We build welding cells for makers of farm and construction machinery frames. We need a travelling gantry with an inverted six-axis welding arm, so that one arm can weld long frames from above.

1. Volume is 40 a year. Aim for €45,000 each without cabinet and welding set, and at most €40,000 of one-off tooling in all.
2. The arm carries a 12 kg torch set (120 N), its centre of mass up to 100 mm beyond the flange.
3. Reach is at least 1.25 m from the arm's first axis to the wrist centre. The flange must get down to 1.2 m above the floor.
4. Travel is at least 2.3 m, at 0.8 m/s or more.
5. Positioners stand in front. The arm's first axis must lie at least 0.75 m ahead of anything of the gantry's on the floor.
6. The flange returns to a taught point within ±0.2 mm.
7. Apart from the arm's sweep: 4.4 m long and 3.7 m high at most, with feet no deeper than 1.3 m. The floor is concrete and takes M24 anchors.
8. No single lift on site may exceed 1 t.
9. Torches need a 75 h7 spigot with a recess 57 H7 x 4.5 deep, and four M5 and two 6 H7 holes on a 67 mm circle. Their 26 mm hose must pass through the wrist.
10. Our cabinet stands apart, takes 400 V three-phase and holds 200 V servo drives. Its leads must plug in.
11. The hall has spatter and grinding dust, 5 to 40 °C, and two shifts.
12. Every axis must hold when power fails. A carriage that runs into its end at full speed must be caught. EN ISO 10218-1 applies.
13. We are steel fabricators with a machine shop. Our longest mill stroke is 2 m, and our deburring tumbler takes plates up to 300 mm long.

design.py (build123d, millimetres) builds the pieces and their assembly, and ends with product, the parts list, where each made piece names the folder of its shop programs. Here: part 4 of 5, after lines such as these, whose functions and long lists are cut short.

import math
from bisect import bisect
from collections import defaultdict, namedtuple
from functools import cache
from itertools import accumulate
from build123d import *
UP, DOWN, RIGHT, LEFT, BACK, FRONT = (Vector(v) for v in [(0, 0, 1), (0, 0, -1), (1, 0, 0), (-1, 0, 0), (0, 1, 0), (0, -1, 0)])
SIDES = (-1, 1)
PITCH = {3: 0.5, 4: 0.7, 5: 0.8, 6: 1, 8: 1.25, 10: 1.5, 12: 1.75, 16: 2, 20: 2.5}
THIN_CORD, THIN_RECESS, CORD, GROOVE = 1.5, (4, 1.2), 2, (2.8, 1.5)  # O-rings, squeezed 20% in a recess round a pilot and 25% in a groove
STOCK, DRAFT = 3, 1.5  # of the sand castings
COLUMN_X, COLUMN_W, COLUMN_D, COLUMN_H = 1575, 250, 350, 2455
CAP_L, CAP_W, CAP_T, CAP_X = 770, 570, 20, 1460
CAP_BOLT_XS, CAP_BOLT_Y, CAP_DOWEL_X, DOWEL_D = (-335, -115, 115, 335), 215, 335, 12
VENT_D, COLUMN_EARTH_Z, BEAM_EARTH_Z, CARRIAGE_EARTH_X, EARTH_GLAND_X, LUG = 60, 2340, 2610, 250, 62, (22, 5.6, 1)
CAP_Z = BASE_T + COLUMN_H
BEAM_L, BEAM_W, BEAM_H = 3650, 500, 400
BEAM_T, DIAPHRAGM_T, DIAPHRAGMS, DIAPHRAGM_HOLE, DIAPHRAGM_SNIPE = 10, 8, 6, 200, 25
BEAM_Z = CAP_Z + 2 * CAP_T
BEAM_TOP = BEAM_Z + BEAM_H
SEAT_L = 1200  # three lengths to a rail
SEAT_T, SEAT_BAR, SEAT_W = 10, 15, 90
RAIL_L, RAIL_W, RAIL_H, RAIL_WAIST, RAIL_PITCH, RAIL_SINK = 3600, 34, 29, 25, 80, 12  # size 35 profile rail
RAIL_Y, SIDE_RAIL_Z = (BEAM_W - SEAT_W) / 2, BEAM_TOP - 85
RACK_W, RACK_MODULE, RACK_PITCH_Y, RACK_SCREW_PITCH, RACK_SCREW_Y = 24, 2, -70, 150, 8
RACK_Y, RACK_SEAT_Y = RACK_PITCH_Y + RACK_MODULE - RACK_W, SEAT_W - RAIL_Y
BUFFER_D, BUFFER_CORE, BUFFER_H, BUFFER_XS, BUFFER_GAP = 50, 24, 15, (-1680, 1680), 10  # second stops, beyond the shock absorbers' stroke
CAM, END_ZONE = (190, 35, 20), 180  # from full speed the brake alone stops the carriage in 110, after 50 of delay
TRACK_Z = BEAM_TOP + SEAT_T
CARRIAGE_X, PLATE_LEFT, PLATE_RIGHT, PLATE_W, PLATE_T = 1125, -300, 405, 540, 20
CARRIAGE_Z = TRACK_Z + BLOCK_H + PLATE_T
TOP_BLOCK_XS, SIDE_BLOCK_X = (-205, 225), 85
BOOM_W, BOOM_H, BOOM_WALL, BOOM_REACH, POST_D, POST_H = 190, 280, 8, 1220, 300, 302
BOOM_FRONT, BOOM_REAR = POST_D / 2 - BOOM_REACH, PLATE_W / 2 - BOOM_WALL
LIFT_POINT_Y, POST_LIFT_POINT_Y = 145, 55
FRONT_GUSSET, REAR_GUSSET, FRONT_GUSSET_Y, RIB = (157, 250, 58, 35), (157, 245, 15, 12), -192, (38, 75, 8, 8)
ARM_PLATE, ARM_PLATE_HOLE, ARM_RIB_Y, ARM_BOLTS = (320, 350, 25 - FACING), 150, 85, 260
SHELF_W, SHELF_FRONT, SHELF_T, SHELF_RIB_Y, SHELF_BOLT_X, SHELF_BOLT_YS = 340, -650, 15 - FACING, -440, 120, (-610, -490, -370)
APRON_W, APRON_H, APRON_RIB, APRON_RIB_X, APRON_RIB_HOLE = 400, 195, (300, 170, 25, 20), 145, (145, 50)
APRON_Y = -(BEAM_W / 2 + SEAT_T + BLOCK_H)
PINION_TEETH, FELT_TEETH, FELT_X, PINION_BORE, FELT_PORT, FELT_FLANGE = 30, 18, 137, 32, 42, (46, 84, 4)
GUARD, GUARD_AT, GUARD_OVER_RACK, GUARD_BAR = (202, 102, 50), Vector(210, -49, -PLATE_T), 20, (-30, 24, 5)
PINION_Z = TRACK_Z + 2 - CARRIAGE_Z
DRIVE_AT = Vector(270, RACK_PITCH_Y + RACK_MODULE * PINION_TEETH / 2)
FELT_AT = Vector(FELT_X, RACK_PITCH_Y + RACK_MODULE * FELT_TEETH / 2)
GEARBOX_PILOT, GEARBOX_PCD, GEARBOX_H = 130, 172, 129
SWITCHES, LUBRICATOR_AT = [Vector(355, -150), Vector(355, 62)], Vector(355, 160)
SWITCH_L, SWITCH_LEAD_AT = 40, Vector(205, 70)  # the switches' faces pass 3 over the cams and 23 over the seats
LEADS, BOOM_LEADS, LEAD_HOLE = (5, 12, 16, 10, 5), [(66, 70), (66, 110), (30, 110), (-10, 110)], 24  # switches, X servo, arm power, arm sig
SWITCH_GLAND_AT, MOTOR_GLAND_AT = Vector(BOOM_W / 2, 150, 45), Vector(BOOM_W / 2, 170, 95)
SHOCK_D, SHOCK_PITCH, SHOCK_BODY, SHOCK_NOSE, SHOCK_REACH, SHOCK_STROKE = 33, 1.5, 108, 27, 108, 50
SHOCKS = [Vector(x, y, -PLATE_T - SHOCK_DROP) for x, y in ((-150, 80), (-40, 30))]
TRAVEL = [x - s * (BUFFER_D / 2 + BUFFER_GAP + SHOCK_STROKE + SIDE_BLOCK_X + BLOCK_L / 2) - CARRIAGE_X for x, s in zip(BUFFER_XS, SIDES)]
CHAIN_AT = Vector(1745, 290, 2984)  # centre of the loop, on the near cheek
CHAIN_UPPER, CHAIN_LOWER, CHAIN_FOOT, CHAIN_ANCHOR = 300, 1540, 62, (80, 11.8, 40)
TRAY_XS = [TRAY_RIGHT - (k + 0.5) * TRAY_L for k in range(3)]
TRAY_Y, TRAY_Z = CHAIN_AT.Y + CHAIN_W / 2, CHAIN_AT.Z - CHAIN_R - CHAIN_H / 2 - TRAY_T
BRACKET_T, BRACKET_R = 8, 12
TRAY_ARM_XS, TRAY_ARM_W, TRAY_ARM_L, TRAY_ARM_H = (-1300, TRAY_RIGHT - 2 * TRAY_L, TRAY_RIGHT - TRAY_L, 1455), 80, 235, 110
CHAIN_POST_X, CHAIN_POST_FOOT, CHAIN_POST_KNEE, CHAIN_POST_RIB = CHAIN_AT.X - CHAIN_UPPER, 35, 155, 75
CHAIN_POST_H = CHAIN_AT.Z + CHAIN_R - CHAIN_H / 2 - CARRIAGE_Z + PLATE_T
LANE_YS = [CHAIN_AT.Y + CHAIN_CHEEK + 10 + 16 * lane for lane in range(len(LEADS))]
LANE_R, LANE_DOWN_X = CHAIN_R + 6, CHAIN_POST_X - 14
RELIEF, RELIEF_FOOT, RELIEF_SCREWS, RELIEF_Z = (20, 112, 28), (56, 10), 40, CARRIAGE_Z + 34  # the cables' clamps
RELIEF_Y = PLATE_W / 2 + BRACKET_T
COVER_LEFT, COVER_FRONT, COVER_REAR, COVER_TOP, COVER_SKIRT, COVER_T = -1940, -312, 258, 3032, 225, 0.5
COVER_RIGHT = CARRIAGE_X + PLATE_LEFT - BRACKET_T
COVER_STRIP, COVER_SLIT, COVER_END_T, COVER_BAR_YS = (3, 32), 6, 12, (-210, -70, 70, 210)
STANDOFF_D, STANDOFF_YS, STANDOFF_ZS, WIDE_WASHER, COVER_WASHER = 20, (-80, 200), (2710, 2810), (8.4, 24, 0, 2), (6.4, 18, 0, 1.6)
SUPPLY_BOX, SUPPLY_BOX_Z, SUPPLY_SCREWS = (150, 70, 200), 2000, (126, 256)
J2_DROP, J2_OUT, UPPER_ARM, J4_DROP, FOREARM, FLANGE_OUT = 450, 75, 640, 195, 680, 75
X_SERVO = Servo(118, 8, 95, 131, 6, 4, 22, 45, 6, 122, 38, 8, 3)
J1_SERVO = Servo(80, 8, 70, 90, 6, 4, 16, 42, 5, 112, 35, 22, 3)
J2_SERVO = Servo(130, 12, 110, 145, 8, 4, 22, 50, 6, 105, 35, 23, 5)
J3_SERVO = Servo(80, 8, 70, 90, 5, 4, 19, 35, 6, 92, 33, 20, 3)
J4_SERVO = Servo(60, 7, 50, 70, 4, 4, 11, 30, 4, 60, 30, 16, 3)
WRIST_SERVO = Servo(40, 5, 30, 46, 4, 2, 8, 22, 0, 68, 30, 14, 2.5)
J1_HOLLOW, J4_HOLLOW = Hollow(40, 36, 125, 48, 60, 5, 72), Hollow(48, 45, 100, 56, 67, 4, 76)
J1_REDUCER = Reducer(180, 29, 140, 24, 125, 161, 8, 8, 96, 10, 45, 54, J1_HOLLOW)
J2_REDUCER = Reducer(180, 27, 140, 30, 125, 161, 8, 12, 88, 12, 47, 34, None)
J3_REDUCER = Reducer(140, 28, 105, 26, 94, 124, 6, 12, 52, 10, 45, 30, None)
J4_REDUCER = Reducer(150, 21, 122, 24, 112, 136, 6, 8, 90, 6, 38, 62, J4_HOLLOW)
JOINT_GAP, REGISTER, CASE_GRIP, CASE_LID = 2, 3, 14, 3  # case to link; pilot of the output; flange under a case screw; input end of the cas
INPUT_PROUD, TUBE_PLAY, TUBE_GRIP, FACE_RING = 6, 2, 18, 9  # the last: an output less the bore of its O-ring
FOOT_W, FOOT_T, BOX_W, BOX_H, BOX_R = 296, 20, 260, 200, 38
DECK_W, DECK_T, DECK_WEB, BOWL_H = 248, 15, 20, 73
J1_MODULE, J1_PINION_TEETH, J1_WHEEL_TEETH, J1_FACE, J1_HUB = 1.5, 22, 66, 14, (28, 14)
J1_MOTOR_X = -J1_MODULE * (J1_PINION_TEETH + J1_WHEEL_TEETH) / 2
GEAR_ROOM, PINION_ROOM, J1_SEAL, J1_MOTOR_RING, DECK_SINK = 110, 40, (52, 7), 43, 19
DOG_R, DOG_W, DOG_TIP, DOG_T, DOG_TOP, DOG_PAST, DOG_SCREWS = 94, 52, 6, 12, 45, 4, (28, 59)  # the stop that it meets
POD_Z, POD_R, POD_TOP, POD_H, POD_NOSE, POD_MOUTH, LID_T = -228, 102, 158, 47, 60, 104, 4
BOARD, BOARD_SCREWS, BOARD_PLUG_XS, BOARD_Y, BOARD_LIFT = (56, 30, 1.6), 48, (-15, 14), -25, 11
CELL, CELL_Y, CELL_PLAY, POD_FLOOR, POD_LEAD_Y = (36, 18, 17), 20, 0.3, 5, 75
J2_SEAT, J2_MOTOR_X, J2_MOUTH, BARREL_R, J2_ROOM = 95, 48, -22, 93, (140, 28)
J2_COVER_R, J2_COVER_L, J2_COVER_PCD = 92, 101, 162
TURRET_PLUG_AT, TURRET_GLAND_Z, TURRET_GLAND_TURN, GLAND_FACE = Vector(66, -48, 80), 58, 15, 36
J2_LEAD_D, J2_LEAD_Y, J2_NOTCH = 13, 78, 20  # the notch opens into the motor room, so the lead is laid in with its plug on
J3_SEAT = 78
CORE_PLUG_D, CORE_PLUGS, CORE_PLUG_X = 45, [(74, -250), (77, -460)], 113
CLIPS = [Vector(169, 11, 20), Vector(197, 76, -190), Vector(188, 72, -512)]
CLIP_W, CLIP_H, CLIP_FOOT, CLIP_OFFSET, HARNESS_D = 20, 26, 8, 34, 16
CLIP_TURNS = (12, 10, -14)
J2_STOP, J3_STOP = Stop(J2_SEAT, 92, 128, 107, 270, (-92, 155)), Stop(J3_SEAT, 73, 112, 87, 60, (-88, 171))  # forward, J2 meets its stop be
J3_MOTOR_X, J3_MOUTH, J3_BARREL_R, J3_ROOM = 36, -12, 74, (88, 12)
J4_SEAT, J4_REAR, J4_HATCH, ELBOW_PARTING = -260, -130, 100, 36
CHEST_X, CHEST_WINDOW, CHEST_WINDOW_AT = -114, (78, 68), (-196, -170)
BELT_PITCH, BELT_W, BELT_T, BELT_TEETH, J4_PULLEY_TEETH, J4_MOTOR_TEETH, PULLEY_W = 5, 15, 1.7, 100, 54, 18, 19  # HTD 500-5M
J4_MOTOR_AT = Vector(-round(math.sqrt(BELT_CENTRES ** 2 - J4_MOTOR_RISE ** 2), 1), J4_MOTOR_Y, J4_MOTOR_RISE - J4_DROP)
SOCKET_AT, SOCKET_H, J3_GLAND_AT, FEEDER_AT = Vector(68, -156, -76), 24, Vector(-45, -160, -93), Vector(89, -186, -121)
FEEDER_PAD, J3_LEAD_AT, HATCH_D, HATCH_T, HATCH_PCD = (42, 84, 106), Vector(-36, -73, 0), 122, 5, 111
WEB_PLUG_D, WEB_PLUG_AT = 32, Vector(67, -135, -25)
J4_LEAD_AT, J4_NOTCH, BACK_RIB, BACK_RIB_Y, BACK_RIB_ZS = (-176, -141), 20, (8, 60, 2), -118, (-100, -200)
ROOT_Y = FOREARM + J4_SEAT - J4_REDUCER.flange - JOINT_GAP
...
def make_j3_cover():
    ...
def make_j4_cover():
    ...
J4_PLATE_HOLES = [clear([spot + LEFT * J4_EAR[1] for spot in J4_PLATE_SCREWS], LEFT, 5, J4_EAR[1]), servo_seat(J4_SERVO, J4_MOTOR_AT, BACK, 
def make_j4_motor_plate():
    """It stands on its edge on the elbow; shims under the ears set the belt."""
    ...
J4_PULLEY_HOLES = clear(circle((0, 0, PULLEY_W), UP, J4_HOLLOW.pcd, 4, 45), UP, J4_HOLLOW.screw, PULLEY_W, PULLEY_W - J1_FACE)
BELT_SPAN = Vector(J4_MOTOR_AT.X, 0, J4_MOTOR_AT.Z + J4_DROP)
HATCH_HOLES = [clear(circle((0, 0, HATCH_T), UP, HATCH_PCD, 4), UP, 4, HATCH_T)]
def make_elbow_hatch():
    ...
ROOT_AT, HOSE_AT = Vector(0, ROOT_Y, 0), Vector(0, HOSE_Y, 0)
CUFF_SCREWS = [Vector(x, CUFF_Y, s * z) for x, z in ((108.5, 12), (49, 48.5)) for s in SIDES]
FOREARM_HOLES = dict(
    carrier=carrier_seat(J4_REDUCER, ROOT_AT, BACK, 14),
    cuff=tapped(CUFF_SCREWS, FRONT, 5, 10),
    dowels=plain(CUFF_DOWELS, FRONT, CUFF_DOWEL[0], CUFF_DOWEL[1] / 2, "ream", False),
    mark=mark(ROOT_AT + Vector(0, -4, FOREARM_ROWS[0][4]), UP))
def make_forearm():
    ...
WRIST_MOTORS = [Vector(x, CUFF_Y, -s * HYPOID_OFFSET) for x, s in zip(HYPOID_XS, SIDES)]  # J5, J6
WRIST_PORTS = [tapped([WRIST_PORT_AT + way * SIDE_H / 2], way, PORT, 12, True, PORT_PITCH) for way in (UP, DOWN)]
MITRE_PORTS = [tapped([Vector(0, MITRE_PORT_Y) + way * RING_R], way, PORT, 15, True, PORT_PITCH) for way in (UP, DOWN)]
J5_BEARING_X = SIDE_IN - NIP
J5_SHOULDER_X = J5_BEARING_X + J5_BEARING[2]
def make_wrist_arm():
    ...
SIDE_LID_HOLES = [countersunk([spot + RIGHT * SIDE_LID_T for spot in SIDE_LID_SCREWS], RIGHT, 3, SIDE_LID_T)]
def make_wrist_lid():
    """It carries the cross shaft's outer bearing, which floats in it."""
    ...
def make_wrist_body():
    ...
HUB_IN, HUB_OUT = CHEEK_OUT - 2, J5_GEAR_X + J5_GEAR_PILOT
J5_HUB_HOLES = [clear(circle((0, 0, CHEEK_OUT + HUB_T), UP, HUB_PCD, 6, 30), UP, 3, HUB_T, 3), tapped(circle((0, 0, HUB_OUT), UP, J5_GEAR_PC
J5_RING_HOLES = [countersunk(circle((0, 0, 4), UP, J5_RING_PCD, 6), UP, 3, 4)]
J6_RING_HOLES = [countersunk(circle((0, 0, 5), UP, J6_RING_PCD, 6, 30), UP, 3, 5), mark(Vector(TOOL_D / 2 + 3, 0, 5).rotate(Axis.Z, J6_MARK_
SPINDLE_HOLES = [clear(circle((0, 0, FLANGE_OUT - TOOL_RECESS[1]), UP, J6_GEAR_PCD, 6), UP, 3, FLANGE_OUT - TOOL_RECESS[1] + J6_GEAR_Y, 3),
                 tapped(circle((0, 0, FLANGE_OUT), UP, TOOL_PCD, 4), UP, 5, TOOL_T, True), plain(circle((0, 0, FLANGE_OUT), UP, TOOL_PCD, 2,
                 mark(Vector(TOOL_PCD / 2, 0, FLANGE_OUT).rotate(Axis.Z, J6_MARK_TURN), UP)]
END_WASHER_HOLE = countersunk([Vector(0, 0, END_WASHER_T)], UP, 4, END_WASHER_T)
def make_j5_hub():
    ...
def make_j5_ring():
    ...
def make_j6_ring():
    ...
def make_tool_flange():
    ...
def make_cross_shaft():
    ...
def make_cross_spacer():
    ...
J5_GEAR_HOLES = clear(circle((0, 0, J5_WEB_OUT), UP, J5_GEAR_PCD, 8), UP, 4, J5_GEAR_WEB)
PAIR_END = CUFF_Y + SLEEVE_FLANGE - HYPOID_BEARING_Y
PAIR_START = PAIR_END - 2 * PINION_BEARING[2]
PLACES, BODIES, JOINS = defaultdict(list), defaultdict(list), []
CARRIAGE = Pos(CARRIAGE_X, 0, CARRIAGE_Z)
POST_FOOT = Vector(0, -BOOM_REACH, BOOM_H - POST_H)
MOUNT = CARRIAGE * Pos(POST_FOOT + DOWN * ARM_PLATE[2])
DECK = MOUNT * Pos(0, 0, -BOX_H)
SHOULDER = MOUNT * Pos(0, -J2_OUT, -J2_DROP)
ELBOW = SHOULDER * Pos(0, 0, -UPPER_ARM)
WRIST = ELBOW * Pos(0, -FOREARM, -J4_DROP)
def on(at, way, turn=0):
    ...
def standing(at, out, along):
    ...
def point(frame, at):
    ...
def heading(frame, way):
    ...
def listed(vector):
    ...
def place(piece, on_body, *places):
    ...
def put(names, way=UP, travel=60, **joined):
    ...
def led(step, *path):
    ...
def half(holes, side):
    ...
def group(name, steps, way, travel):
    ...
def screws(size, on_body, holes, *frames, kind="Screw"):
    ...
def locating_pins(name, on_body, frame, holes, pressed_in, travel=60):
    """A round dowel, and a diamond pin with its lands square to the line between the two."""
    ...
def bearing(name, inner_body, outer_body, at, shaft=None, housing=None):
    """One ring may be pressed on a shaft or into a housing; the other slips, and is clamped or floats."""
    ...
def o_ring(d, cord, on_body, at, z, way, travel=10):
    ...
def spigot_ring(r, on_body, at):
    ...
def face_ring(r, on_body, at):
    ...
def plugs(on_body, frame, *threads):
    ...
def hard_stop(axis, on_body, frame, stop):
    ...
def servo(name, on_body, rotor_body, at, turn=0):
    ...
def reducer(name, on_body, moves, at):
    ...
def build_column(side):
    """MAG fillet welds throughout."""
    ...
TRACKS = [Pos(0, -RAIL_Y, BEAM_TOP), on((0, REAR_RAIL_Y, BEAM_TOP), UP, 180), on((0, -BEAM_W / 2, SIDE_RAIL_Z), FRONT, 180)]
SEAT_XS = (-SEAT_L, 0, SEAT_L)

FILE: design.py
def build_beam():
    middle = BEAM_Z + BEAM_H / 2
    floor, deck = place("Beam floor", "frame", Pos(0, 0, BEAM_Z)), place("Beam deck", "frame", Pos(0, 0, BEAM_TOP - BEAM_T))
    front = place("Front web", "frame", on((0, BEAM_T - BEAM_W / 2, middle), FRONT))
    rear = place("Rear web", "frame", on((0, BEAM_W / 2, middle), FRONT))
    diaphragms = place("Diaphragm", "frame", *[on(spot, RIGHT) for spot in row(RAIL_L, RAIL_L / DIAPHRAGMS, 0, middle)])
    steps = [put(floor), put(front, weld=floor), put(rear, weld=floor), put(diaphragms, UP, BEAM_H, weld=floor + front + rear), put(deck, weld=front + rear),
             put(place("End plate", "frame", on((BEAM_L / 2 - BEAM_T, 0, middle), RIGHT)), RIGHT, weld=floor + deck + front + rear),
             put(place("Tail plate", "frame", on((-BEAM_L / 2, 0, middle), RIGHT)), LEFT, weld=floor + deck + front + rear),
             put(place("Beam pad", "frame", *[Pos(s * CAP_X, 0, CAP_Z + CAP_T) for s in SIDES]), DOWN, weld=floor)]
    for track, piece, plate in zip([*TRACKS, Pos(0, RACK_SEAT_Y, BEAM_TOP)], ["Rail seat"] * 3 + ["Rack seat"], (deck, deck, front, deck)):
        steps += [put(place(piece, "frame", track * Pos(x, 0, 0)), heading(track, UP), weld=plate) for x in SEAT_XS]
    flat, on_edge = Pos(0, 0, SEAT_BAR), on((0, CAM[2] / 2, CAM[1] / 2), FRONT)
    for switch, end, lie, under in zip(SWITCHES, TRAVEL, (flat, on_edge), (["Rack seat-1"], deck)):
        steps.append(put(place("Switch cam", "frame", Pos(switch + Vector(CARRIAGE_X + end - math.copysign(END_ZONE - CAM[0] / 2, end), 0, BEAM_TOP)) * lie), weld=under))
    for shock, end, s in zip(SHOCKS, TRAVEL, SIDES):
        face = Vector(CARRIAGE_X + end + shock.X + s * SHOCK_REACH, shock.Y, BEAM_TOP)
        steps.append(put(place("Track stop", "frame", standing(face, RIGHT * s, UP)), weld=deck))
    return steps


def build_track():
    steps = []
    for track, xs in zip(TRACKS, (TOP_BLOCK_XS, TOP_BLOCK_XS, (-SIDE_BLOCK_X, SIDE_BLOCK_X))):
        at = track * Pos(0, 0, SEAT_T)
        free = [spot for spot in RAIL_HOLES.spots if track is not TRACKS[2] or round(point(at, spot).X) not in BUFFER_XS]
        steps += [put(place("Rail", "frame", at), heading(at, UP)), screws("M8x25", "frame", RAIL_HOLES._replace(spots=free), at),
                  *[put(place("Guide block", "carriage", Pos(CARRIAGE_X + x, 0, 0) * at), RIGHT, 1000) for x in xs]]
    rack = Pos(0, RACK_Y, TRACK_Z)
    return steps + [put(place("Rack", "frame", rack)), screws("M6x25", "frame", RACK_HOLES, rack)]


def build_boom():
    """Stress-relieved; then plate, pad and arm plate are faced in one clamping."""
    fit = lambda piece, *places: place(piece, "carriage", *[CARRIAGE * at for at in places])
    beside = lambda s, y, z=0: standing((s * BOOM_W / 2, y, z), RIGHT * s, UP)
    plate, boom, post = fit("Carriage plate", Pos()), fit("Boom", Pos(0, 0, BOOM_H / 2)), fit("Drop post", Pos(POST_FOOT))
    foot, pad = place("Arm plate", "carriage", MOUNT), fit("Boom pad", Pos(0, SHELF_Y, -SHELF_T))
    steps = [put(plate), put(boom, weld=plate), put(fit("Boom cap", on((0, PLATE_W / 2, BOOM_H / 2), FRONT)), BACK, weld=boom), put(post, FRONT, weld=boom),
             put(fit("Post cap", Pos(POST_FOOT + UP * (POST_H - BOOM_WALL))), weld=post), put(foot, DOWN, weld=post), put(pad, DOWN, weld=boom)]
    for s in SIDES:
        steps += [put(fit("Front gusset", beside(s, FRONT_GUSSET_Y)) + fit("Rear gusset", beside(s, BOOM_REAR + 1)), RIGHT * s + UP, weld=plate + boom),
                  put(fit("Rib", beside(s, SHELF_RIB_Y)), RIGHT * s + UP, weld=pad + boom),
                  put(fit("Rib", *[beside(s, POST_FOOT.Y + t * ARM_RIB_Y, POST_FOOT.Z) for t in SIDES]), RIGHT * s + UP, weld=foot + post)]
    return steps


def build_shock_absorbers():
    steps = []
    for mount, shock, s in zip(SHOCK_MOUNTS, SHOCKS, SIDES):
        seat, at = CARRIAGE * on(mount, RIGHT), CARRIAGE * on(shock, RIGHT * s)
        steps += [put(place("Shock mount", "carriage", seat), DOWN), screws("M10x35", "carriage", SHOCK_MOUNT_HOLES[0], seat),
                  put(place("Shock absorber", "carriage", at) + place("Shock plunger", "carriage", at), RIGHT * s, 400)]
    return steps


APRON = CARRIAGE * on((0, APRON_Y, APRON_Z), FRONT)


def build_bracket():
    shelf, apron = place("Shelf", "carriage", CARRIAGE * Pos(0, SHELF_Y, -2 * SHELF_T)), place("Apron", "carriage", APRON)
    ribs = place("Apron rib", "carriage", *[CARRIAGE * standing((s * APRON_RIB_X, APRON_Y - PLATE_T, -2 * SHELF_T), FRONT, DOWN) for s in SIDES])
    return [put(shelf), put(apron, DOWN, weld=shelf), put(ribs, FRONT + DOWN, weld=shelf + apron)]


def meshed(at, teeth):
    """The turn that sets a gap of a pinion on a tooth of the rack."""
    past = (CARRIAGE_X + at.X - SEAT_L) % (math.pi * RACK_MODULE)
    return -90 - math.degrees(past / (RACK_MODULE * teeth / 2)) - 180 / teeth


X_MOTOR = CARRIAGE * on(DRIVE_AT + UP * GEARBOX_H, DOWN, -90)


def build_track_drive():
    at, turn = CARRIAGE * Pos(DRIVE_AT), meshed(DRIVE_AT, PINION_TEETH)
    pinion, felt = at * on((0, 0, PINION_Z), UP, turn), CARRIAGE * Pos(FELT_AT + UP * (PINION_Z + 2))
    gearbox = place("X gearbox case", "carriage", at) + place("X gearbox output", "pinion", at * Rot(0, 0, turn)) + place("X gearbox sun", "X rotor", X_MOTOR)
    return [*group("gearbox", [put(gearbox), put(place("Track pinion", "pinion", pinion), DOWN), screws("M8x20", "pinion", PINION_HOLE, pinion)], UP, 300),
            screws("M10x30", "carriage", GEARBOX_HOLES[0], at), put(servo("X", "carriage", "X rotor", X_MOTOR), UP, 200), screws("M6x16", "carriage", servo_holes(X_SERVO), X_MOTOR),
            put(place("Lubricator", "carriage", CARRIAGE * Pos(LUBRICATOR_AT))), put(place("Limit switch", "carriage", *[CARRIAGE * Pos(spot) for spot in SWITCHES])),
            put(place("Felt pinion axle", "carriage", felt) + place("Felt pinion", "felt pinion", felt * Rot(0, 0, meshed(FELT_AT, FELT_TEETH))), UP, 100),
            screws("M6x12", "carriage", FELT_HOLES, felt), put(place("Gland M12", "carriage", CARRIAGE * Pos(SWITCH_LEAD_AT))),
            put(place("Gland M12", "carriage", CARRIAGE * on(SWITCH_GLAND_AT, RIGHT)) + place("Gland M20", "carriage", CARRIAGE * on(MOTOR_GLAND_AT, RIGHT)), RIGHT, 20)]


SUPPLY = Pos(-COLUMN_X, COLUMN_D / 2, SUPPLY_BOX_Z)


def build_cable_way():
    tray_at, arms, post_at = Pos(TRAY_XS[1], TRAY_Y, TRAY_Z), [Pos(x, BEAM_W / 2, TRAY_Z) for x in TRAY_ARM_XS], Pos(CHAIN_POST_X, PLATE_W / 2, CARRIAGE_Z - PLATE_T)
    brackets, post = place("Tray arm", "frame", *arms), place("Chain post", "carriage", post_at)
    stay = place("Post stay", "carriage", post_at * standing((CHAIN_FOOT - BRACKET_T, BRACKET_T, CHAIN_POST_H - BRACKET_T), BACK, DOWN))
    cheeks = [put(place("Chain anchor", "frame", tray_at * Pos(ANCHOR_AT.X, s * ANCHOR_AT.Y, ANCHOR_AT.Z) * Rot(0, 0, 90 - 90 * s))) for s in SIDES]
    trays = [put(place("Chain tray", "frame", Pos(x, TRAY_Y, TRAY_Z)), weld=brackets[k:k + 2]) for k, x in enumerate(TRAY_XS[::-1])]
    clamp = Pos(LANE_DOWN_X, RELIEF_Y, RELIEF_Z) * Rot(0, 90, 0)
    trough = [put(brackets), *trays, *cheeks, *[screws("M6x12", "frame", holes, tray_at) for holes in TRAY_HOLES]]
    mast = [put(post), put(stay, BACK + DOWN, weld=post), put(place("Strain relief", "carriage", clamp), BACK), screws("M6x16", "carriage", POST_RELIEF_HOLES, post_at)]
    return [*group("tray", trough, BACK, 100), screws("M8x20", "frame", TRAY_ARM_HOLES, *arms),
            *group("post", mast, BACK, 100), screws("M8x20", "carriage", CHAIN_POST_HOLES, post_at),
            put(place("Cable chain", "carriage", Pos(CHAIN_AT)), RIGHT, 1800), screws("M6x12", "carriage", CHAIN_HOLES, Pos(CHAIN_AT)),
            *[put(place("Grommet" if d > 7 else "Lead grommet", "carriage", CARRIAGE * on((x, PLATE_W / 2, z), FRONT)), BACK, 20) for d, (x, z) in zip(LEADS, BOOM_LEADS)],
            put(place("Supply box", "frame", SUPPLY), BACK), screws("M6x12", "frame", SUPPLY_BOX_HOLES, SUPPLY)]


COLUMN_LUGS = [Location(Plane((s * COLUMN_X, COLUMN_D / 2, COLUMN_EARTH_Z), UP, BACK)) for s in SIDES]
BEAM_LUGS = [Location(Plane((x, BEAM_W / 2, BEAM_EARTH_Z), DOWN, BACK)) for x in BEAM_EARTH_XS]
CARRIAGE_LUG = CARRIAGE * Location(Plane(PLATE_HOLES["earth"].spots[0], DOWN, BACK))


def build_earthing():
    """Each weldment has a stud of its own, on a spot masked from the paint."""
    stud, lugs = clear([UP * LUG[2]], UP, 6, LUG[2]), {"frame": COLUMN_LUGS + BEAM_LUGS, "carriage": [CARRIAGE_LUG]}
    return [step for on_body, at in lugs.items() for step in (put(place("Earth lug", on_body, *at), BACK, 15), screws("M6x10", on_body, stud, *at))]


def build_track_cover():
    end, bar, washer = on((COVER_LEFT - COVER_END_T, 0, COVER_TOP), RIGHT), on((COVER_RIGHT, 0, COVER_TOP), RIGHT), COVER_WASHER[3]
    strips, posts = COVER_END_HOLES
    outside, inside = ([end * on(spot + way * far, way) for spot in strips.spots] for way, far in ((DOWN, COVER_STRIP[0]), (UP, COVER_END_T)))
    covers = [put(place(band, "carriage", Location(c.plane)) + place(roller, "carriage", Location(c.plane)), c.plane.z_dir, 300)
              for band, roller, c in (("Track cover", "Cover roller", TOP_COVER), ("Track skirt", "Skirt roller", FRONT_COVER))]
    return [put(place("Standoff", "frame", *[on(spot, LEFT) for spot in STANDOFFS]), LEFT), put(place("Cover end", "frame", end), LEFT),
            put(place("Wide washer M8", "frame", *[end * on(spot, DOWN) for spot in posts.spots]), LEFT), screws("M8x25", "frame", posts, end * Pos(0, 0, -WIDE_WASHER[3])),
            put(place("Cover bar", "carriage", bar), LEFT), screws("M6x20", "carriage", COVER_BAR_HOLES[1], bar, kind="Countersunk"),
            *covers, screws("M6x16", "carriage", COVER_BAR_HOLES[0], bar),
            put(place("Wide washer M6", "frame", *outside), LEFT), screws("M6x30", "frame", strips, end * Pos(0, 0, -COVER_STRIP[0] - washer)),
            put(place("Wide washer M6", "frame", *inside), RIGHT, 20), put(place("Lock nut M6", "frame", *[at * Pos(0, 0, washer) for at in inside]), RIGHT, 20)]


WRIST_SERVOS = [WRIST * on(at + BACK * SLEEVE_FLANGE, FRONT, 180) for at in WRIST_MOTORS]


def build_wrist():
    along, across = WRIST * on((0, 0, 0), FRONT), WRIST * on((0, 0, 0), RIGHT)
    cross, j6_ring, j5_ring = across * Rot(0, 0, 180 / MITRE_TEETH), along * Pos(0, 0, -RING_FRONT), WRIST * on((J5_BEARING_X, 0, 0), LEFT)
    keys = [put(place("Key", "cross shaft", at), heading(at, RIGHT), 10) for at in (cross * on(UP * x, UP, turn) for x in CROSS_KEY_XS for turn in (0, 180))]
    spindle = [put(place("Tool flange", "flange", along)),
               *[put(bearing("J6 bearing", "flange", "wrist", along * Pos(0, 0, -RING_FRONT - k * J6_BEARING[2]), "Tool flange-1"), BACK) for k in (1, 2)],
               put(place("Spindle mitre gear", "flange", along), BACK), screws("M3x30", "flange", SPINDLE_HOLES[0], along),
               o_ring(TAIL_GROOVE[0], TAIL_CORD, "flange", along, sum(TAIL_GROOVE[1:]) / 2, DOWN)]
    shaft = [put(place("Cross shaft", "cross shaft", cross)), *keys[:2], put(place("Cross mitre gear", "cross shaft", cross), RIGHT, 80)]
    hub = [put(place("J5 hub", "wrist", across)),
           put(bearing("Bearing 6903", "cross shaft", "wrist", across * Pos(0, 0, HUB_IN), housing="J5 hub-1"), LEFT, 20),
           *group("cross shaft", shaft, LEFT, 80), put(place("Cross spacer", "cross shaft", cross), RIGHT), *keys[2:]]
    head = [put(place("Wrist body", "wrist", WRIST)), *group("spindle", spindle, FRONT, 60), put(place("J6 ring", "wrist", j6_ring), FRONT),
            screws("M3x12", "wrist", J6_RING_HOLES[0], j6_ring, kind="Countersunk"), *group("hub", hub, RIGHT, 40), screws("M3x10", "wrist", J5_HUB_HOLES[0], across)]  # on flange sealant
    steps = [put(place("Wrist arm", "forearm", WRIST)), put(bearing("J5 bearing", "wrist", "forearm", across * Pos(0, 0, J5_BEARING_X), "J5 hub-1"), LEFT),
             put(place("J5 ring", "forearm", j5_ring), LEFT), screws("M3x10", "forearm", J5_RING_HOLES[0], j5_ring, kind="Countersunk"), *group("head", head, LEFT, 80),
             put(place("Gear shim", "wrist", across * Pos(0, 0, J5_SHOULDER_X)), RIGHT), put(place("J5 hypoid gear", "wrist", across), RIGHT), screws("M4x12", "wrist", J5_GEAR_HOLES, across)]
    for axis, at in zip(("J5", "J6"), WRIST_SERVOS):
        pinion = place(f"{axis} hypoid pinion", f"{axis} rotor", at)
        pair = [put(bearing("Pinion bearing", f"{axis} rotor", "forearm", at * Pos(0, 0, PAIR_END - k * PINION_BEARING[2]), pinion[0]), BACK, 110) for k in (1, 2)]
        nut = put(place("Pinion nut", f"{axis} rotor", at * Pos(0, 0, PAIR_START)), BACK, 90)
        steps += [put(place("Shim ring", "forearm", at * Pos(0, 0, PAIR_END)), BACK, 110), *group(f"{axis} pinion", [put(pinion), *pair, nut], BACK, 130),
                  put(place("Pinion sleeve", "forearm", at), BACK, 90),
                  put(servo("Wrist", "forearm", f"{axis} rotor", at), BACK), screws("M4x16", "forearm", servo_holes(WRIST_SERVO), at)]
    end = cross * Pos(0, 0, CROSS_END_X)
    return steps + [put(place("J6 hypoid gear", "cross shaft", cross), RIGHT), put(bearing("Bearing 6903", "cross shaft", "forearm", across * Pos(0, 0, LID_BEARING_X)), RIGHT),
                    put(place("End washer", "cross shaft", end), RIGHT), screws("M4x12", "cross shaft", END_WASHER_HOLE, end, kind="Countersunk"),
                    o_ring(HYPOID_ROOM, THIN_CORD, "forearm", across, SIDE_OUT - THIN_RECESS[1] / 2, UP),
                    put(place("Wrist lid", "forearm", WRIST), RIGHT), screws("M3x12", "forearm", SIDE_LID_HOLES[0], WRIST, kind="Countersunk"),
                    *plugs("forearm", WRIST, *WRIST_PORTS), *plugs("wrist", WRIST, *MITRE_PORTS)]

def build_forearm():
    arm = place("Forearm", "forearm", WRIST)
    return [put(arm), put(place("J4 cable tube", "forearm", WRIST * on(ROOT_AT + FRONT * (REGISTER + TUBE_GRIP), BACK)), BACK, press=arm),
            put(place("Hose bush", "forearm", WRIST * on(HOSE_AT + FRONT * STOCK, FRONT)), FRONT, 15, press=arm),
            locating_pins("Cuff", "forearm", WRIST, FOREARM_HOLES["dowels"], arm, 15), *group("wrist", build_wrist(), FRONT, 130),
            screws("M5x20", "forearm", clear([spot + FRONT * CUFF_T for spot in CUFF_SCREWS], FRONT, 5, CUFF_T), WRIST)]


J4_UNIT, J4_MOTOR = ELBOW * on(J4_FRONT_AT, FRONT), ELBOW * on(J4_MOTOR_AT, FRONT, 90)
J3_UNIT, J3_MOTOR = ELBOW * on((J3_SEAT, 0, 0), RIGHT), ELBOW * on((J3_MOTOR_X, 0, 0), RIGHT, 180)
J2_UNIT, J2_MOTOR = SHOULDER * on((J2_SEAT, 0, 0), RIGHT), SHOULDER * on((J2_MOTOR_X, 0, 0), RIGHT)
J1_UNIT, J1_MOTOR = DECK * on((0, 0, -BOWL_H), DOWN), DECK * on(J1_MOTOR_AT, DOWN, 90)


def build_elbow():
    pulley_y = J4_SEAT + J4_REDUCER.depth + INPUT_PROUD
    pulley, hatch = ELBOW * on((0, pulley_y, -J4_DROP), BACK), ELBOW * on(J4_REAR_AT, BACK)
    drive = [put(place("J4 motor plate", "elbow", ELBOW)), put(servo("J4", "elbow", "J4 rotor", J4_MOTOR), BACK), screws("M4x16", "elbow", servo_holes(J4_SERVO), J4_MOTOR),
             put(place("J4 motor pulley", "J4 rotor", J4_MOTOR * Pos(0, 0, J4_MOTOR_AT.Y - pulley_y - PULLEY_W)), FRONT, press=["J4 rotor-1"])]  # shrunk on warm over the key
    belt = place("J4 belt", "elbow", ELBOW * Location(Plane((0, pulley_y + PULLEY_W / 2, -J4_DROP), BELT_SPAN, BACK)))
    j4_unit = [put(reducer("J4", "elbow", "forearm", J4_UNIT) + place("J4 centre gear", "J4 input", J4_UNIT)), spigot_ring(J4_REDUCER, "elbow", J4_UNIT)]
    j3_unit = [put(reducer("J3", "elbow", "upper arm", J3_UNIT)), spigot_ring(J3_REDUCER, "elbow", J3_UNIT), face_ring(J3_REDUCER, "upper arm", J3_UNIT)]
    caps = place("Sealing cap", "elbow", *[J4_UNIT * on(spot + DOWN * CASE_LID, DOWN) for spot in carrier_holes(J4_REDUCER).spots])
    return [put(place("Elbow", "elbow", ELBOW)), *group("J4 reducer", j4_unit, FRONT, 60),
            screws("M6x25", "elbow", case_holes(J4_REDUCER), J4_UNIT), *group("forearm", build_forearm(), FRONT, 100), screws("M6x50", "forearm", carrier_holes(J4_REDUCER), J4_UNIT),
            put(caps, BACK, 10, press=["J4 reducer case-1"]), put(place("J4 cover back", "elbow", ELBOW), LEFT),
            put(place("J4 pulley", "J4 input", pulley), BACK, 110), screws("M4x20", "J4 input", J4_PULLEY_HOLES, pulley), *group("J4 drive", drive, LEFT, 60),
            {"put": belt, "in_place": "threaded"}, screws("M5x20", "elbow", J4_PLATE_HOLES[0], ELBOW),
            put(place("Elbow socket", "elbow", ELBOW * on(SOCKET_AT, RIGHT)), RIGHT, 15), put(place("Gland M12", "elbow", ELBOW * on(J3_GLAND_AT, UP)), UP, 15),
            put(place("Screw plug", "elbow", ELBOW * on(FEEDER_AT, UP)), UP, 15), put(place("Elbow hatch", "elbow", hatch), BACK, 40), screws("M4x12", "elbow", HATCH_HOLES[0], hatch),
            put(place("Hose conduit", "forearm", WRIST * on(HOSE_AT + BACK * (BUSH_L - BUSH_SOCKET - STOCK), BACK)), BACK, 300),
            put(place("Hose bush", "elbow", hatch * Pos(0, 0, HATCH_T)), BACK, 20, press=["Elbow hatch-1"]),
            put(place("J4 cover", "elbow", ELBOW), LEFT, 90), screws("M5x16", "elbow", well_holes(J4_COVER_SCREWS, LEFT, J4_COVER_L), ELBOW),
            *group("J3 reducer", j3_unit, RIGHT, 60), screws("M6x25", "elbow", case_holes(J3_REDUCER), J3_UNIT), *hard_stop("J3", "elbow", ELBOW, J3_STOP),
            *plugs("elbow", ELBOW, J3_PORT[0]), put(place("Web plug", "elbow", ELBOW * on(WEB_PLUG_AT, RIGHT)), RIGHT, 15, press=["Elbow-1"])]


def build_inline_drive(axis, on_body, s, at):
    steps = [put(servo(axis, on_body, f"{axis} rotor", at)), put(place(f"{axis} input gear", f"{axis} rotor", at), RIGHT), screws("M6x25", f"{axis} rotor", input_screw(s), at),
             o_ring(s.pilot, THIN_CORD, on_body, at, THIN_RECESS[1] / 2, UP)]
    return group(f"{axis} drive", steps, LEFT, 200)


POD = MOUNT * Location(POD_FACE)
CLIP_PLACES = [on(spot, RIGHT, turn) for spot, turn in zip(CLIPS, CLIP_TURNS)]


def build_base():
    wheel = DECK * Pos(0, 0, J1_REDUCER.depth + INPUT_PROUD - BOWL_H)
    pinion, panel, board = wheel * on(J1_MOTOR_AT + DOWN, UP, 180 / J1_PINION_TEETH), MOUNT * Location(PANEL_FACE), POD * Pos(0, BOARD_Y, BOARD_LIFT)
    turret, case, base, pod = place("Turret", "turret", SHOULDER), place("Gear case", "carriage", DECK), place("Arm base", "carriage", MOUNT), place("Battery pod", "carriage", POD)
    drive = [put(servo("J1", "carriage", "J1 rotor", J1_MOTOR, -90 - 180 / J1_PINION_TEETH)), put(place("J1 pinion", "J1 rotor", pinion), DOWN),
             screws("M5x6", "J1 rotor", J1_PINION_HOLES[0], pinion, kind="Set screw")]
    j1_unit = [put(reducer("J1", "carriage", "turret", J1_UNIT) + place("J1 centre gear", "J1 input", J1_UNIT)), face_ring(J1_REDUCER, "turret", J1_UNIT)]
    dog = DECK * on(LEFT * DOG_R, LEFT)
    return [put(turret), put(place("J1 cable tube", "turret", SHOULDER * Pos(NECK_AT + DOWN * (REGISTER + TUBE_GRIP))), press=turret),
            put(place("Screw plug", "turret", SHOULDER * on(TURRET_PLUG_AT, UP))), put(place("Gland M25", "turret", SHOULDER * on(TURRET_GLAND_AT, TURRET_GLAND_WAY)), TURRET_GLAND_WAY),
            put(place("J1 stop pin", "turret", SHOULDER * on(J1_PIN_AT + LEFT * TURRET_HOLES["pin"].depth, RIGHT)), RIGHT, press=turret),
            *group("J1 reducer", j1_unit, UP, 130), screws("M10x60", "turret", carrier_holes(J1_REDUCER), J1_UNIT),
            put(place("J1 wheel", "J1 input", wheel)), screws("M5x20", "J1 input", J1_WHEEL_HOLES[0], wheel), spigot_ring(J1_REDUCER, "carriage", J1_UNIT),
            *group("gear case", [put(case), put(place("Shaft seal", "carriage", DECK * on((0, 0, J1_SEAL[1] - DECK_WEB), DOWN)), DOWN, 70, press=case)], UP, 100),
            screws("M8x70", "carriage", GEAR_CASE_HOLES["reducer"], DECK), o_ring(J1_MOTOR_RING, CORD, "carriage", J1_MOTOR, J1_SERVO.nose + GROOVE[1] / 2, DOWN),
            *group("J1 drive", drive, UP, 60), screws("M6x20", "carriage", servo_holes(J1_SERVO), J1_MOTOR),
            put(place("J1 stop", "carriage", dog), LEFT), screws("M10x25", "carriage", DOG_HOLES, dog), *plugs("carriage", DECK, *[thread for thread, _ in J1_PORTS]),
            locating_pins("Deck", "carriage", DECK, GEAR_CASE_HOLES["dowels"], case),
            put(place("Harness plug", "carriage", DECK * Pos(HARNESS_PLUG_AT))), screws("M5x12", "carriage", HARNESS_PLUG_HOLES, DECK * Pos(HARNESS_PLUG_AT)),
            put(base, UP, 200), *[led(screws("M12x30", "carriage", half(GEAR_CASE_HOLES["base"], s), DECK), DOWN * 35, BACK * s * BOX_W) for s in SIDES],
            put(place("Dowel", "carriage", *[MOUNT * Pos(spot + DOWN * (DOWEL_D - 1)) for spot in ARM_DOWELS]), press=base),
            put(place("Service panel", "carriage", panel), FRONT), screws("M5x16", "carriage", PANEL_HOLES[0], panel, kind="Countersunk"),
            put(pod, RIGHT), screws("M5x12", "carriage", POD_HOLES, POD), put(place("Insert M5", "carriage", POD * Pos(0, 0, POD_H - 3)), POD_FACE.z_dir, press=pod),  # melted in
            put(place("Battery board", "carriage", board), RIGHT), screws("2.9x9.5", "carriage", BOARD_HOLES, board, kind="Tapping screw"),
            put(place("Battery", "carriage", POD * Pos(0, CELL_Y, POD_FLOOR)), POD_FACE.z_dir, snap=pod),
            put(place("Pod lid", "carriage", POD * Pos(0, 0, POD_H)), POD_FACE.z_dir), screws("M5x16", "carriage", POD_LID_HOLES[0], POD * Pos(0, 0, POD_H), kind="Countersunk")]


def build_arm():
    upper = place("Upper arm", "upper arm", SHOULDER)
    clips = [SHOULDER * at for at in CLIP_PLACES]
    j2_unit = [put(reducer("J2", "turret", "upper arm", J2_UNIT)), spigot_ring(J2_REDUCER, "turret", J2_UNIT), face_ring(J2_REDUCER, "upper arm", J2_UNIT)]
    link = [put(upper)]
    for at in (SHOULDER * on(spot, LEFT) for spot in STOP_PINS):
        pin = place("Stop pin", "upper arm", at * Pos(0, 0, -ARM_HOLES["pins"].depth))
        link += [put(pin, LEFT, press=upper), put(place("Stop pad", "upper arm", at), LEFT, press=pin)]
    return [*build_base(), *group("J2 reducer", j2_unit, RIGHT, 60), screws("M8x30", "turret", case_holes(J2_REDUCER), J2_UNIT),
            *hard_stop("J2", "turret", SHOULDER, J2_STOP), *group("upper arm", link, RIGHT, 60), screws("M12x70", "upper arm", carrier_holes(J2_REDUCER), J2_UNIT),
            *build_inline_drive("J2", "turret", J2_SERVO, J2_MOTOR), screws("M8x20", "turret", servo_holes(J2_SERVO), J2_MOTOR),
            put(place("J2 cover", "turret", SHOULDER), LEFT, 120), screws("M5x16", "turret", well_holes(J2_COVER_SCREWS, LEFT, J2_COVER_L), SHOULDER),
            put(place("Core plug", "upper arm", *[SHOULDER * on((CORE_PLUG_X, y, z), LEFT) for y, z in CORE_PLUGS]), LEFT, press=upper),
            *group("elbow", build_elbow(), LEFT, 60), screws("M10x60", "upper arm", carrier_holes(J3_REDUCER), J3_UNIT),
            *build_inline_drive("J3", "elbow", J3_SERVO, J3_MOTOR), screws("M5x16", "elbow", servo_holes(J3_SERVO), J3_MOTOR),
            put(place("J3 cover", "elbow", ELBOW), LEFT, 120), screws("M5x16", "elbow", well_holes(J3_COVER_SCREWS, LEFT, J3_COVER_L), ELBOW),
            put(place("Lead grommet", "elbow", ELBOW * on(J3_LEAD_AT, BACK)), FRONT, 20),
            put(place("Hub plug", "upper arm", SHOULDER * on(HUB_PLUG_AT, RIGHT)), RIGHT), put(place("Cable clip", "upper arm", *clips), RIGHT), screws("M5x16", "upper arm", CLIP_HOLE, *clips)]


def build_gantry():
    steps = [*build_column(-1), *build_column(1), *group("beam", build_beam(), UP, 100)]
    caps = [Pos(s * CAP_X, 0, CAP_Z) for s in SIDES]
    for s in SIDES:
        holes, way_in = half(CAP_HOLES[0], s), (DOWN * 60, BACK * s * CAP_W)
        steps += [led(put(place("Washer M20", "frame", *[cap * on(spot, DOWN) for cap in caps for spot in holes.spots])), *way_in),
                  led(screws("M20x45", "frame", holes, *[cap * Pos(0, 0, -3) for cap in caps], kind="Bolt"), *way_in)]
    steps += build_track()
    guard = CARRIAGE * Pos(GUARD_AT)
    boom = [*build_boom(), put(place("Pinion guard", "carriage", guard), DOWN), screws("M5x12", "carriage", GUARD_HOLES, guard), *build_shock_absorbers(),
            put(place("Grommet", "carriage", *[CARRIAGE * on((x, BOOM_FRONT - BOOM_WALL, z), BACK) for x, z in ARM_LEADS]), FRONT, 20)]
    lift_points = place("Screw plug", "carriage", *[CARRIAGE * Pos(0, y, BOOM_H) for y in (LIFT_POINT_Y, POST_LIFT_POINT_Y - BOOM_REACH)])
    # The play of the block screws in the plate sets the pinion's mesh; they are tightened last
    return steps + [*group("boom", boom, UP, 100), screws("M10x25", "carriage", PLATE_HOLES["blocks"], CARRIAGE), put(lift_points),
                    *group("bracket", build_bracket(), FRONT + DOWN, 100), screws("M10x25", "carriage", APRON_HOLES[0], APRON),
                    screws("M10x30", "carriage", BOOM_PAD_HOLES[0], CARRIAGE * Pos(0, SHELF_Y, -SHELF_T)), *build_track_drive(),
                    *[put(place("Buffer core", "frame", at) + place("Buffer", "frame", at), FRONT) for at in BUFFERS], screws("M8x45", "frame", BUFFER_HOLE, *BUFFERS),
                    *group("arm", build_arm(), DOWN, 100), screws("M16x45", "carriage", ARM_PLATE_HOLES[0], MOUNT), *build_earthing(), *build_cable_way(), *build_track_cover()]


BUFFERS = [on((x, -BEAM_W / 2 - SEAT_T - RAIL_H, SIDE_RAIL_Z), FRONT) for x in BUFFER_XS]


# ---------------------------------------------------------------- cables

def run(on_body, frame, *stations):
    return [[on_body, listed(point(frame, at)), listed(heading(frame, way))] for at, way in stations]


def cable(d, *runs, finish="black rubber"):
    return {"d": d, "finish": finish, "through": [station for part in runs for station in part]}


def at_servo(on_body, frame, s, side):
    return run(on_body, frame, (socket_end(s, side), DOWN * side))


def supply_run(lane):
    """From the supply box up to the tray, through the chain and down behind its post."""
    start, y = point(SUPPLY, SUPPLY_GLANDS[lane] + UP * 20), LANE_YS[lane]
    x, low, r = CHAIN_AT.X, CHAIN_AT.Z - LANE_R, LANE_R
    loop = [(Vector(x, y, CHAIN_AT.Z) + DOWN.rotate(Axis.Y, -a) * r, RIGHT.rotate(Axis.Y, -a)) for a in range(0, 181, 30)]
    fixed = run("frame", Pos(), (start, UP), ((start.X, y, CAP_Z - 60), UP), ((start.X, y, low - 80), UP), ((start.X + 80, y, low), RIGHT), ((x - CHAIN_LOWER, y, low), RIGHT))
    down = LANE_DOWN_X
    return fixed + run("carriage", Pos(), *loop, ((down + 56, y, CHAIN_AT.Z + r), LEFT), ((down, y, CHAIN_AT.Z + r - 56), DOWN), ((down, y, CARRIAGE_Z + 10), DOWN))


def boom_run(lane):
    """On from the clamp on the post, behind the carriage plate and in through the boom's cap."""
    (x, z), y, down = BOOM_LEADS[lane], LANE_YS[lane], LANE_DOWN_X - CARRIAGE_X
    bend = min(y - PLATE_W / 2 - 4, 60)
    return supply_run(lane) + run("carriage", CARRIAGE, ((down - 60, y, -50), LEFT), ((x + 60, y, -50), LEFT), ((x, y, 10), UP), ((x, y, z - bend), UP),
                                  ((x, y - bend, z), FRONT), ((x, BOOM_REAR - 4, z), FRONT))


def wiring():
    plug = lambda x, y: HARNESS_PLUG_AT + Vector(x, y, HARNESS_PLUG[2])
    through = lambda gland, way: ((gland - way * 8, way), (gland + way * 24, way))
    down, cables = LANE_DOWN_X - CARRIAGE_X, []
    for lane, (x, z) in enumerate(ARM_LEADS, 2):  # arm power, arm signals
        cables.append(cable(LEADS[lane], boom_run(lane), run("carriage", CARRIAGE, ((x, BOOM_FRONT - 30, z), FRONT), ((x, BOOM_FRONT - 130, z - 100), DOWN)),
                            run("carriage", MOUNT, ((x + 14, 4, 0), (0.3, -0.2, -1))), run("carriage", DECK, (plug(x / 2 - 5, -12), DOWN))))
    cables.append(cable(LEADS[1], boom_run(1), run("carriage", CARRIAGE, ((50, 208, 100), FRONT), *through(MOTOR_GLAND_AT, RIGHT), ((215, 90, 135), (0.6, -0.7, 0.5))),
                        at_servo("carriage", X_MOTOR, X_SERVO, 1), finish="orange rubber"))
    cables.append(cable(LEADS[0], boom_run(0), run("carriage", CARRIAGE, ((60, 180, 50), FRONT), *through(SWITCH_GLAND_AT, RIGHT), ((185, 90, 50), (1, -1, 0)), (SWITCH_LEAD_AT + UP * 22, DOWN),
                                                   (SWITCH_LEAD_AT + DOWN * PLATE_T, DOWN), (SWITCH_LEAD_AT + Vector(16, 8, -36), (1, 0.3, 0)), (SWITCHES[1] + Vector(-9, 0, -27), (1, -0.3, 0)))))
    cables.append(cable(5, run("carriage", CARRIAGE, (SWITCHES[1] + Vector(0, -9, -24), FRONT), (SWITCHES[0] + Vector(0, 9, -24), FRONT))))
    cables.append(cable(10, run("carriage", DECK, (HARNESS_PLUG_AT + Vector(-22, -40, 25), LEFT), ((-20, -56, 30), LEFT), ((J1_MOTOR_X, -51, 80), UP)), at_servo("carriage", J1_MOTOR, J1_SERVO, 1)))
    cables.append(cable(J2_LEAD_D, run("carriage", DECK, (plug(-10, 14), UP), ((35, 2, 87), (-1, -0.25, 0)), ((-5, -7, 45), DOWN)),
                        run("turret", SHOULDER, ((-5, J2_OUT - 7, 116), DOWN), ((22, J2_LEAD_Y - 2, 40), DOWN), ((-18, J2_LEAD_Y, 0), LEFT)), at_servo("turret", J2_MOTOR, J2_SERVO, 1)))
    cables.append(cable(3, run("carriage", POD, ((BOARD_PLUG_XS[1], BOARD_Y, BOARD_LIFT + BOARD[2]), UP), ((14, -12, 30), BACK), ((12, 50, 28), (-0.3, 1, -0.1)), ((0, POD_LEAD_Y, 4), DOWN)),
                        run("carriage", DECK, (HARNESS_PLUG_AT + Vector(22, 0, 44), LEFT))))
    for s, finish in zip(SIDES, ("red rubber", "black rubber")):
        cables.append(cable(1.5, run("carriage", POD, ((-CELL[0] / 2, CELL_Y + 6.5 * s, 13), LEFT), ((-30 - 3 * s, 0, 24), FRONT),
                                     ((BOARD_PLUG_XS[0], BOARD_Y + 0.75 - s, BOARD_LIFT + BOARD[2]), DOWN)), finish=finish))
    clips = [run("upper arm", SHOULDER * at, ((CLIP_OFFSET, 0, CLIP_H), FRONT)) for at in CLIP_PLACES]
    plug_end = SOCKET_AT + Vector(SOCKET_H / 2 + 1, 2 * SOCKET_H)
    cables.append(cable(HARNESS_D, run("carriage", DECK, (plug(12, 40), UP), ((50, 25, 96), (-1, -0.35, 0)), ((3, 8, 45), DOWN)),
                        run("turret", SHOULDER, ((3, J2_OUT + 8, 116), DOWN), (TURRET_GLAND_AT - TURRET_GLAND_WAY * 14, TURRET_GLAND_WAY), (TURRET_GLAND_AT + TURRET_GLAND_WAY * 18, TURRET_GLAND_WAY),
                            ((40, 222, 4), DOWN), ((76, 184, -54), (0.9, -1, 0)), ((114, 140, -2), UP)),  # a loop that gives J2 its slack
                        run("upper arm", SHOULDER, ((164, 60, 68), (1, -0.8, -0.1))), clips[0],
                        run("upper arm", SHOULDER, ((218, 88, -72), (0.15, 0.3, -1))), clips[1], run("upper arm", SHOULDER, ((223, 126, -345), DOWN)), clips[2],
                        run("upper arm", ELBOW, ((196, 52, -12), (-0.2, -0.45, -1)), ((156, 18, -90), (-1, -0.6, -0.35))),
                        run("elbow", ELBOW, ((98, -30, -100), (-0.5, -1, 0.1)), (plug_end, FRONT))))
    lead = lambda y, z: (SOCKET_AT + Vector(-7, y, z), LEFT)
    cables.append(cable(7, run("elbow", ELBOW, lead(-6, 4), ((34, -180, -100), (-0.6, -0.3, -1)), ((-10, -176, -128), (-1, 0.3, 0)), (J3_GLAND_AT + DOWN * 14, UP), (J3_GLAND_AT + UP * 25, UP),
                                (J3_LEAD_AT + BACK * 5, BACK)), at_servo("elbow", J3_MOTOR, J3_SERVO, 1), finish="#a8a410 rubber"))
    cables.append(cable(6, run("elbow", ELBOW, lead(4, 5), ((36, -168, -102), (-0.4, -0.3, -1)), ((-6, -172, -146), (-1, 0, -0.4)), ((-60, -176, -152), LEFT), ((CHEST_X + 2, *J4_LEAD_AT), (-1, 0, 0.5)),
                                ((-138, -164, -127), (-1, 1, 0.1))), at_servo("elbow", J4_MOTOR, J4_SERVO, 1)))
    for at, s in zip(WRIST_SERVOS, (1, -1)):  # between the conduit and the J4 tube
        lane = RIGHT.rotate(Axis.Y, -30 - 15 * s) * (CONDUIT_D + J4_HOLLOW.bore) / 4
        cables.append(cable(6, run("elbow", ELBOW, lead(-4 * s, -5), ((46, -166 - 4 * s, -104), (-0.2, -0.1, -1)), ((32, -168 - 4 * s, -152), (-0.4, -0.2, -1)), (lane + Vector(0, -202, -J4_DROP), FRONT)),
                            run("forearm", WRIST, (lane + BACK * (ROOT_Y - ROOT_WALL - 2), FRONT), ((50, 300, 18 * s), (0.15, -1, 0))), at_servo("forearm", at, WRIST_SERVO, -1)))
    at_lug = lambda on_body, at, way: run(on_body, at, ((LUG[0], 0, LUG[1] / 2), way))
    past_cap = lambda at: run("frame", Pos(at.position.X, CAP_W / 2 + 8, 0), (UP * (CAP_Z - 10), UP), (UP * BEAM_Z, UP)) + at_lug("frame", at, LEFT)
    starts = [at_lug("frame", at, RIGHT) for at in COLUMN_LUGS] + [run("frame", SUPPLY, (SUPPLY_GLANDS[5] + UP * 20, UP))]
    cables += [cable(5, start, past_cap(at), finish="green plastic") for start, at in zip(starts, BEAM_LUGS)]
    cables.append(cable(5, supply_run(4), run("carriage", CARRIAGE, ((down, 376, -45), DOWN), ((down - 25, 328, -88), (-0.5, -1, 0))), at_lug("carriage", CARRIAGE_LUG, LEFT), finish="green plastic"))
    cables.append(cable(4, run("carriage", CARRIAGE, (LUBRICATOR_AT + DOWN * (PLATE_T + 6), DOWN), ((332, 140, -54), (-1, -0.3, 0)), ((200, 130, -50), LEFT), ((FELT_X, 50, GREASE_INLET.Z), FRONT),
                               (GREASE_INLET, FRONT)), finish="white plastic"))
    return cables


# ---------------------------------------------------------------- the product

STEEL, C45, ALLOY, IRON, A356, BILLET = "mild steel S235", "steel C45", "alloy steel 42CrMo4", "ductile iron", "aluminium A356", "aluminium 6061-T6"
YELLOW, BLACK, GREY = "#d9d90f paint", "#1c1c1a paint", "#4b4b48 paint"
GUIDE, RACK_SET, FELT_SET = "profile rail and carriage 35, flanged, 3600 long, 49.5 kN", "rack and pinion set, module 2, hardened and ground", "felt lubrication pinion, module 2, on a flanged axle with inlet"
X_GEARBOX, CHAIN = "planetary gearbox 10 to 1, 250 N m", "cable chain 56 x 185, bend radius 300, with end brackets, the fixed one with a cable clamp"
J5_ROLLERS, J6_BALLS = "sealed crossed roller bearing 40 x 65 x 10, one-piece rings", "sealed angular contact bearing 60 x 78 x 10, of a matched preloaded pair"
PINION_BALLS, STOP = "sealed angular contact bearing 7201 B, 12 x 32 x 10, 7.6 kN, of a matched preloaded pair", "stop buffer 50 x 18, polyurethane on a steel core"
SHOCK = "industrial shock absorber M33 x 1.5, stroke 50, 330 J, with lock nut"
ROLL_UP, ROLL_UP_SKIRT = (f"roll-up way cover {c.wide} x 3200, translucent coated fabric, on a {pull} N spring roller in its case" for c, pull in ((TOP_COVER, 120), (FRONT_COVER, 50)))
MOTORS = {axis: f"AC servo motor {rating} rpm at most, with shaft seal, 24 V brake and absolute encoder" for axis, rating in
          dict(X="1.5 kW, 4.8 N m, 5000", J1="1 kW, 3.2 N m, 5000", J2="2.3 kW, 7.2 N m, 4500", J3="750 W, 2.4 N m, 5000",
               J4="200 W, 0.64 N m, 6000", Wrist="150 W, 0.48 N m, 6000").items()}

GEARS = dict(J1="hollow cycloidal reducer 36.6 to 1, 265 N m, sealed, with main bearings for 1850 N m of tilt", J2="cycloidal reducer 101 to 1, 600 N m, sealed, with main bearings",
             J3="cycloidal reducer 108 to 1, 245 N m, sealed, with main bearings", J4="hollow cycloidal reducer 27 to 1, 98 N m, sealed, with main bearings",
             J5="hypoid reducer set 80 to 1, lapped pair", J6="hypoid reducer set 45 to 1, lapped pair")


def made(folder, material, finish):
    return {"folder": folder, "material": material, "finish": finish}


def bought(name, grams, finish="ground steel", material="steel", holes=(), stud=None, fine=0):
    threads = [{"male": False, "d": h.d, "pitch": h.pitch, "from": listed(spot), "to": listed(spot - h.way * h.depth)} for h in holes for spot in h.spots]
    if stud:
        threads.append({"male": True, "d": stud[0], "pitch": fine or PITCH[stud[0]], "from": [0, 0, stud[1]], "to": [0, 0, stud[2]]})
    return {"bought": name, "grams": grams, "finish": finish, "material": material, **({"threads": threads} if threads else {})}


def copies(name, piece):
    return [at * piece for at in PLACES[name]]


def hinge(name, on_body, moves, frame, axis, limits=None):
    return {"name": name, "type": "hinge", "on": on_body, "moves": moves, "at": listed(frame.position), "axis": listed(axis), **({"range": limits} if limits else {})}


def couple(follows, drive, ratio, follower, driver, **more):
    return {"follows": follows, "drive": drive, "ratio": ratio, "between": [follower, driver], **more}


def drive(joint, motor, rated, peak, speed, copy=1):
    return {"joint": joint, "by": [f"{motor} stator-{copy}", f"{motor} rotor-{copy}"], "rated": rated, "peak": peak, "speed": speed, "brake": True}


if __name__ == "__main__":
    order = build_gantry()
    assembly = Compound(children=[
        *copies("Base plate", make_base_plate()),  # Base plate
        *copies("Column", make_column()),  # Column
        *copies("Brace", make_brace()),  # Brace
        *copies("Foot gusset", make_foot_gusset()),  # Foot gusset
        *copies("Toe gusset", make_toe_gusset()),  # Toe gusset
        *copies("Head gusset", make_head_gusset()),  # Head gusset
        *copies("Outer gusset", make_outer_gusset()),  # Outer gusset
        *copies("Inner gusset", make_inner_gusset()),  # Inner gusset
        *copies("Cap plate", make_cap_plate()),  # Cap plate
        *copies("Beam pad", make_beam_pad()),  # Beam pad
        *copies("Beam floor", make_beam_floor()),  # Beam floor
        *copies("Beam deck", make_beam_deck()),  # Beam deck
        *copies("Front web", make_front_web()),  # Front web
        *copies("Rear web", make_rear_web()),  # Rear web
        *copies("Diaphragm", make_diaphragm()),  # Diaphragm
        *copies("End plate", make_end_plate()),  # End plate
        *copies("Tail plate", make_tail_plate()),  # Tail plate
        *copies("Switch cam", make_switch_cam()),  # Switch cam
        *copies("Carriage plate", make_carriage_plate()),  # Carriage plate
        *copies("Boom", make_boom()),  # Boom
        *copies("Boom cap", make_boom_cap()),  # Boom cap
        *copies("Drop post", make_drop_post()),  # Drop post
        *copies("Post cap", make_post_cap()),  # Post cap
        *copies("Arm plate", make_arm_plate()),  # Arm plate
        *copies("Front gusset", make_front_gusset()),  # Front gusset
        *copies("Rear gusset", make_rear_gusset()),  # Rear gusset
        *copies("Rib", make_rib()),  # Rib
        *copies("Boom pad", make_boom_pad()),  # Boom pad
        *copies("Shelf", make_shelf()),  # Shelf
        *copies("Apron", make_apron()),  # Apron
        *copies("Apron rib", make_apron_rib()),  # Apron rib
        *copies("Cover bar", make_cover_bar()),  # Cover bar
        *copies("Rail seat", make_rail_seat()),  # Rail seat
        *copies("Rack seat", make_rack_seat()),  # Rack seat
        *copies("Chain tray", make_chain_tray()),  # Chain tray
        *copies("Tray arm", make_tray_arm()),  # Tray arm
        *copies("Chain post", make_chain_post()),  # Chain post
        *copies("Post stay", make_post_stay()),  # Post stay
        *copies("Cover end", make_cover_end()),  # Cover end
        *copies("Pinion guard", make_pinion_guard()),  # Pinion guard
        *copies("Arm base", make_arm_base()),  # Arm base
        *copies("Service panel", make_service_panel()),  # Service panel
        *copies("Battery pod", make_battery_pod()),  # Battery pod
        *copies("Pod lid", make_pod_lid()),  # Pod lid
        *copies("Battery board", make_battery_board()),  # Battery board
        *copies("Gear case", make_gear_case()),  # Gear case
        *copies("J1 wheel", make_j1_wheel()),  # J1 wheel
        *copies("J1 pinion", make_j1_pinion()),  # J1 pinion
        *copies("J1 cable tube", make_j1_tube()),  # J1 cable tube
        *copies("J4 cable tube", make_j4_tube()),  # J4 cable tube
        *copies("Turret", make_turret()),  # Turret
        *copies("J2 cover", make_j2_cover()),  # J2 cover
        *copies("Upper arm", make_upper_arm()),  # Upper arm
        *copies("Cable clip", make_cable_clip()),  # Cable clip
        *copies("Elbow", make_elbow()),  # Elbow
        *copies("J3 cover", make_j3_cover()),  # J3 cover
        *copies("J4 cover", make_j4_cover()),  # J4 cover
        *copies("J4 motor plate", make_j4_motor_plate()),  # J4 motor plate
        *copies("Elbow hatch", make_elbow_hatch()),  # Elbow hatch
        *copies("Forearm", make_forearm()),  # Forearm
        *copies("Wrist arm", make_wrist_arm()),  # Wrist arm
        *copies("Wrist lid", make_wrist_lid()),  # Wrist lid
        *copies("Wrist body", make_wrist_body()),  # Wrist body
        *copies("J5 hub", make_j5_hub()),  # J5 hub
        *copies("J5 ring", make_j5_ring()),  # J5 ring
        *copies("J6 ring", make_j6_ring()),  # J6 ring
        *copies("Tool flange", make_tool_flange()),  # Tool flange
        *copies("Cross shaft", make_cross_shaft()),  # Cross shaft
        *copies("Cross spacer", make_cross_spacer()),  # Cross spacer
        *copies("Track stop", make_track_stop()),  # Track stop
        *copies("Shock mount", make_shock_mount()),  # Shock mount
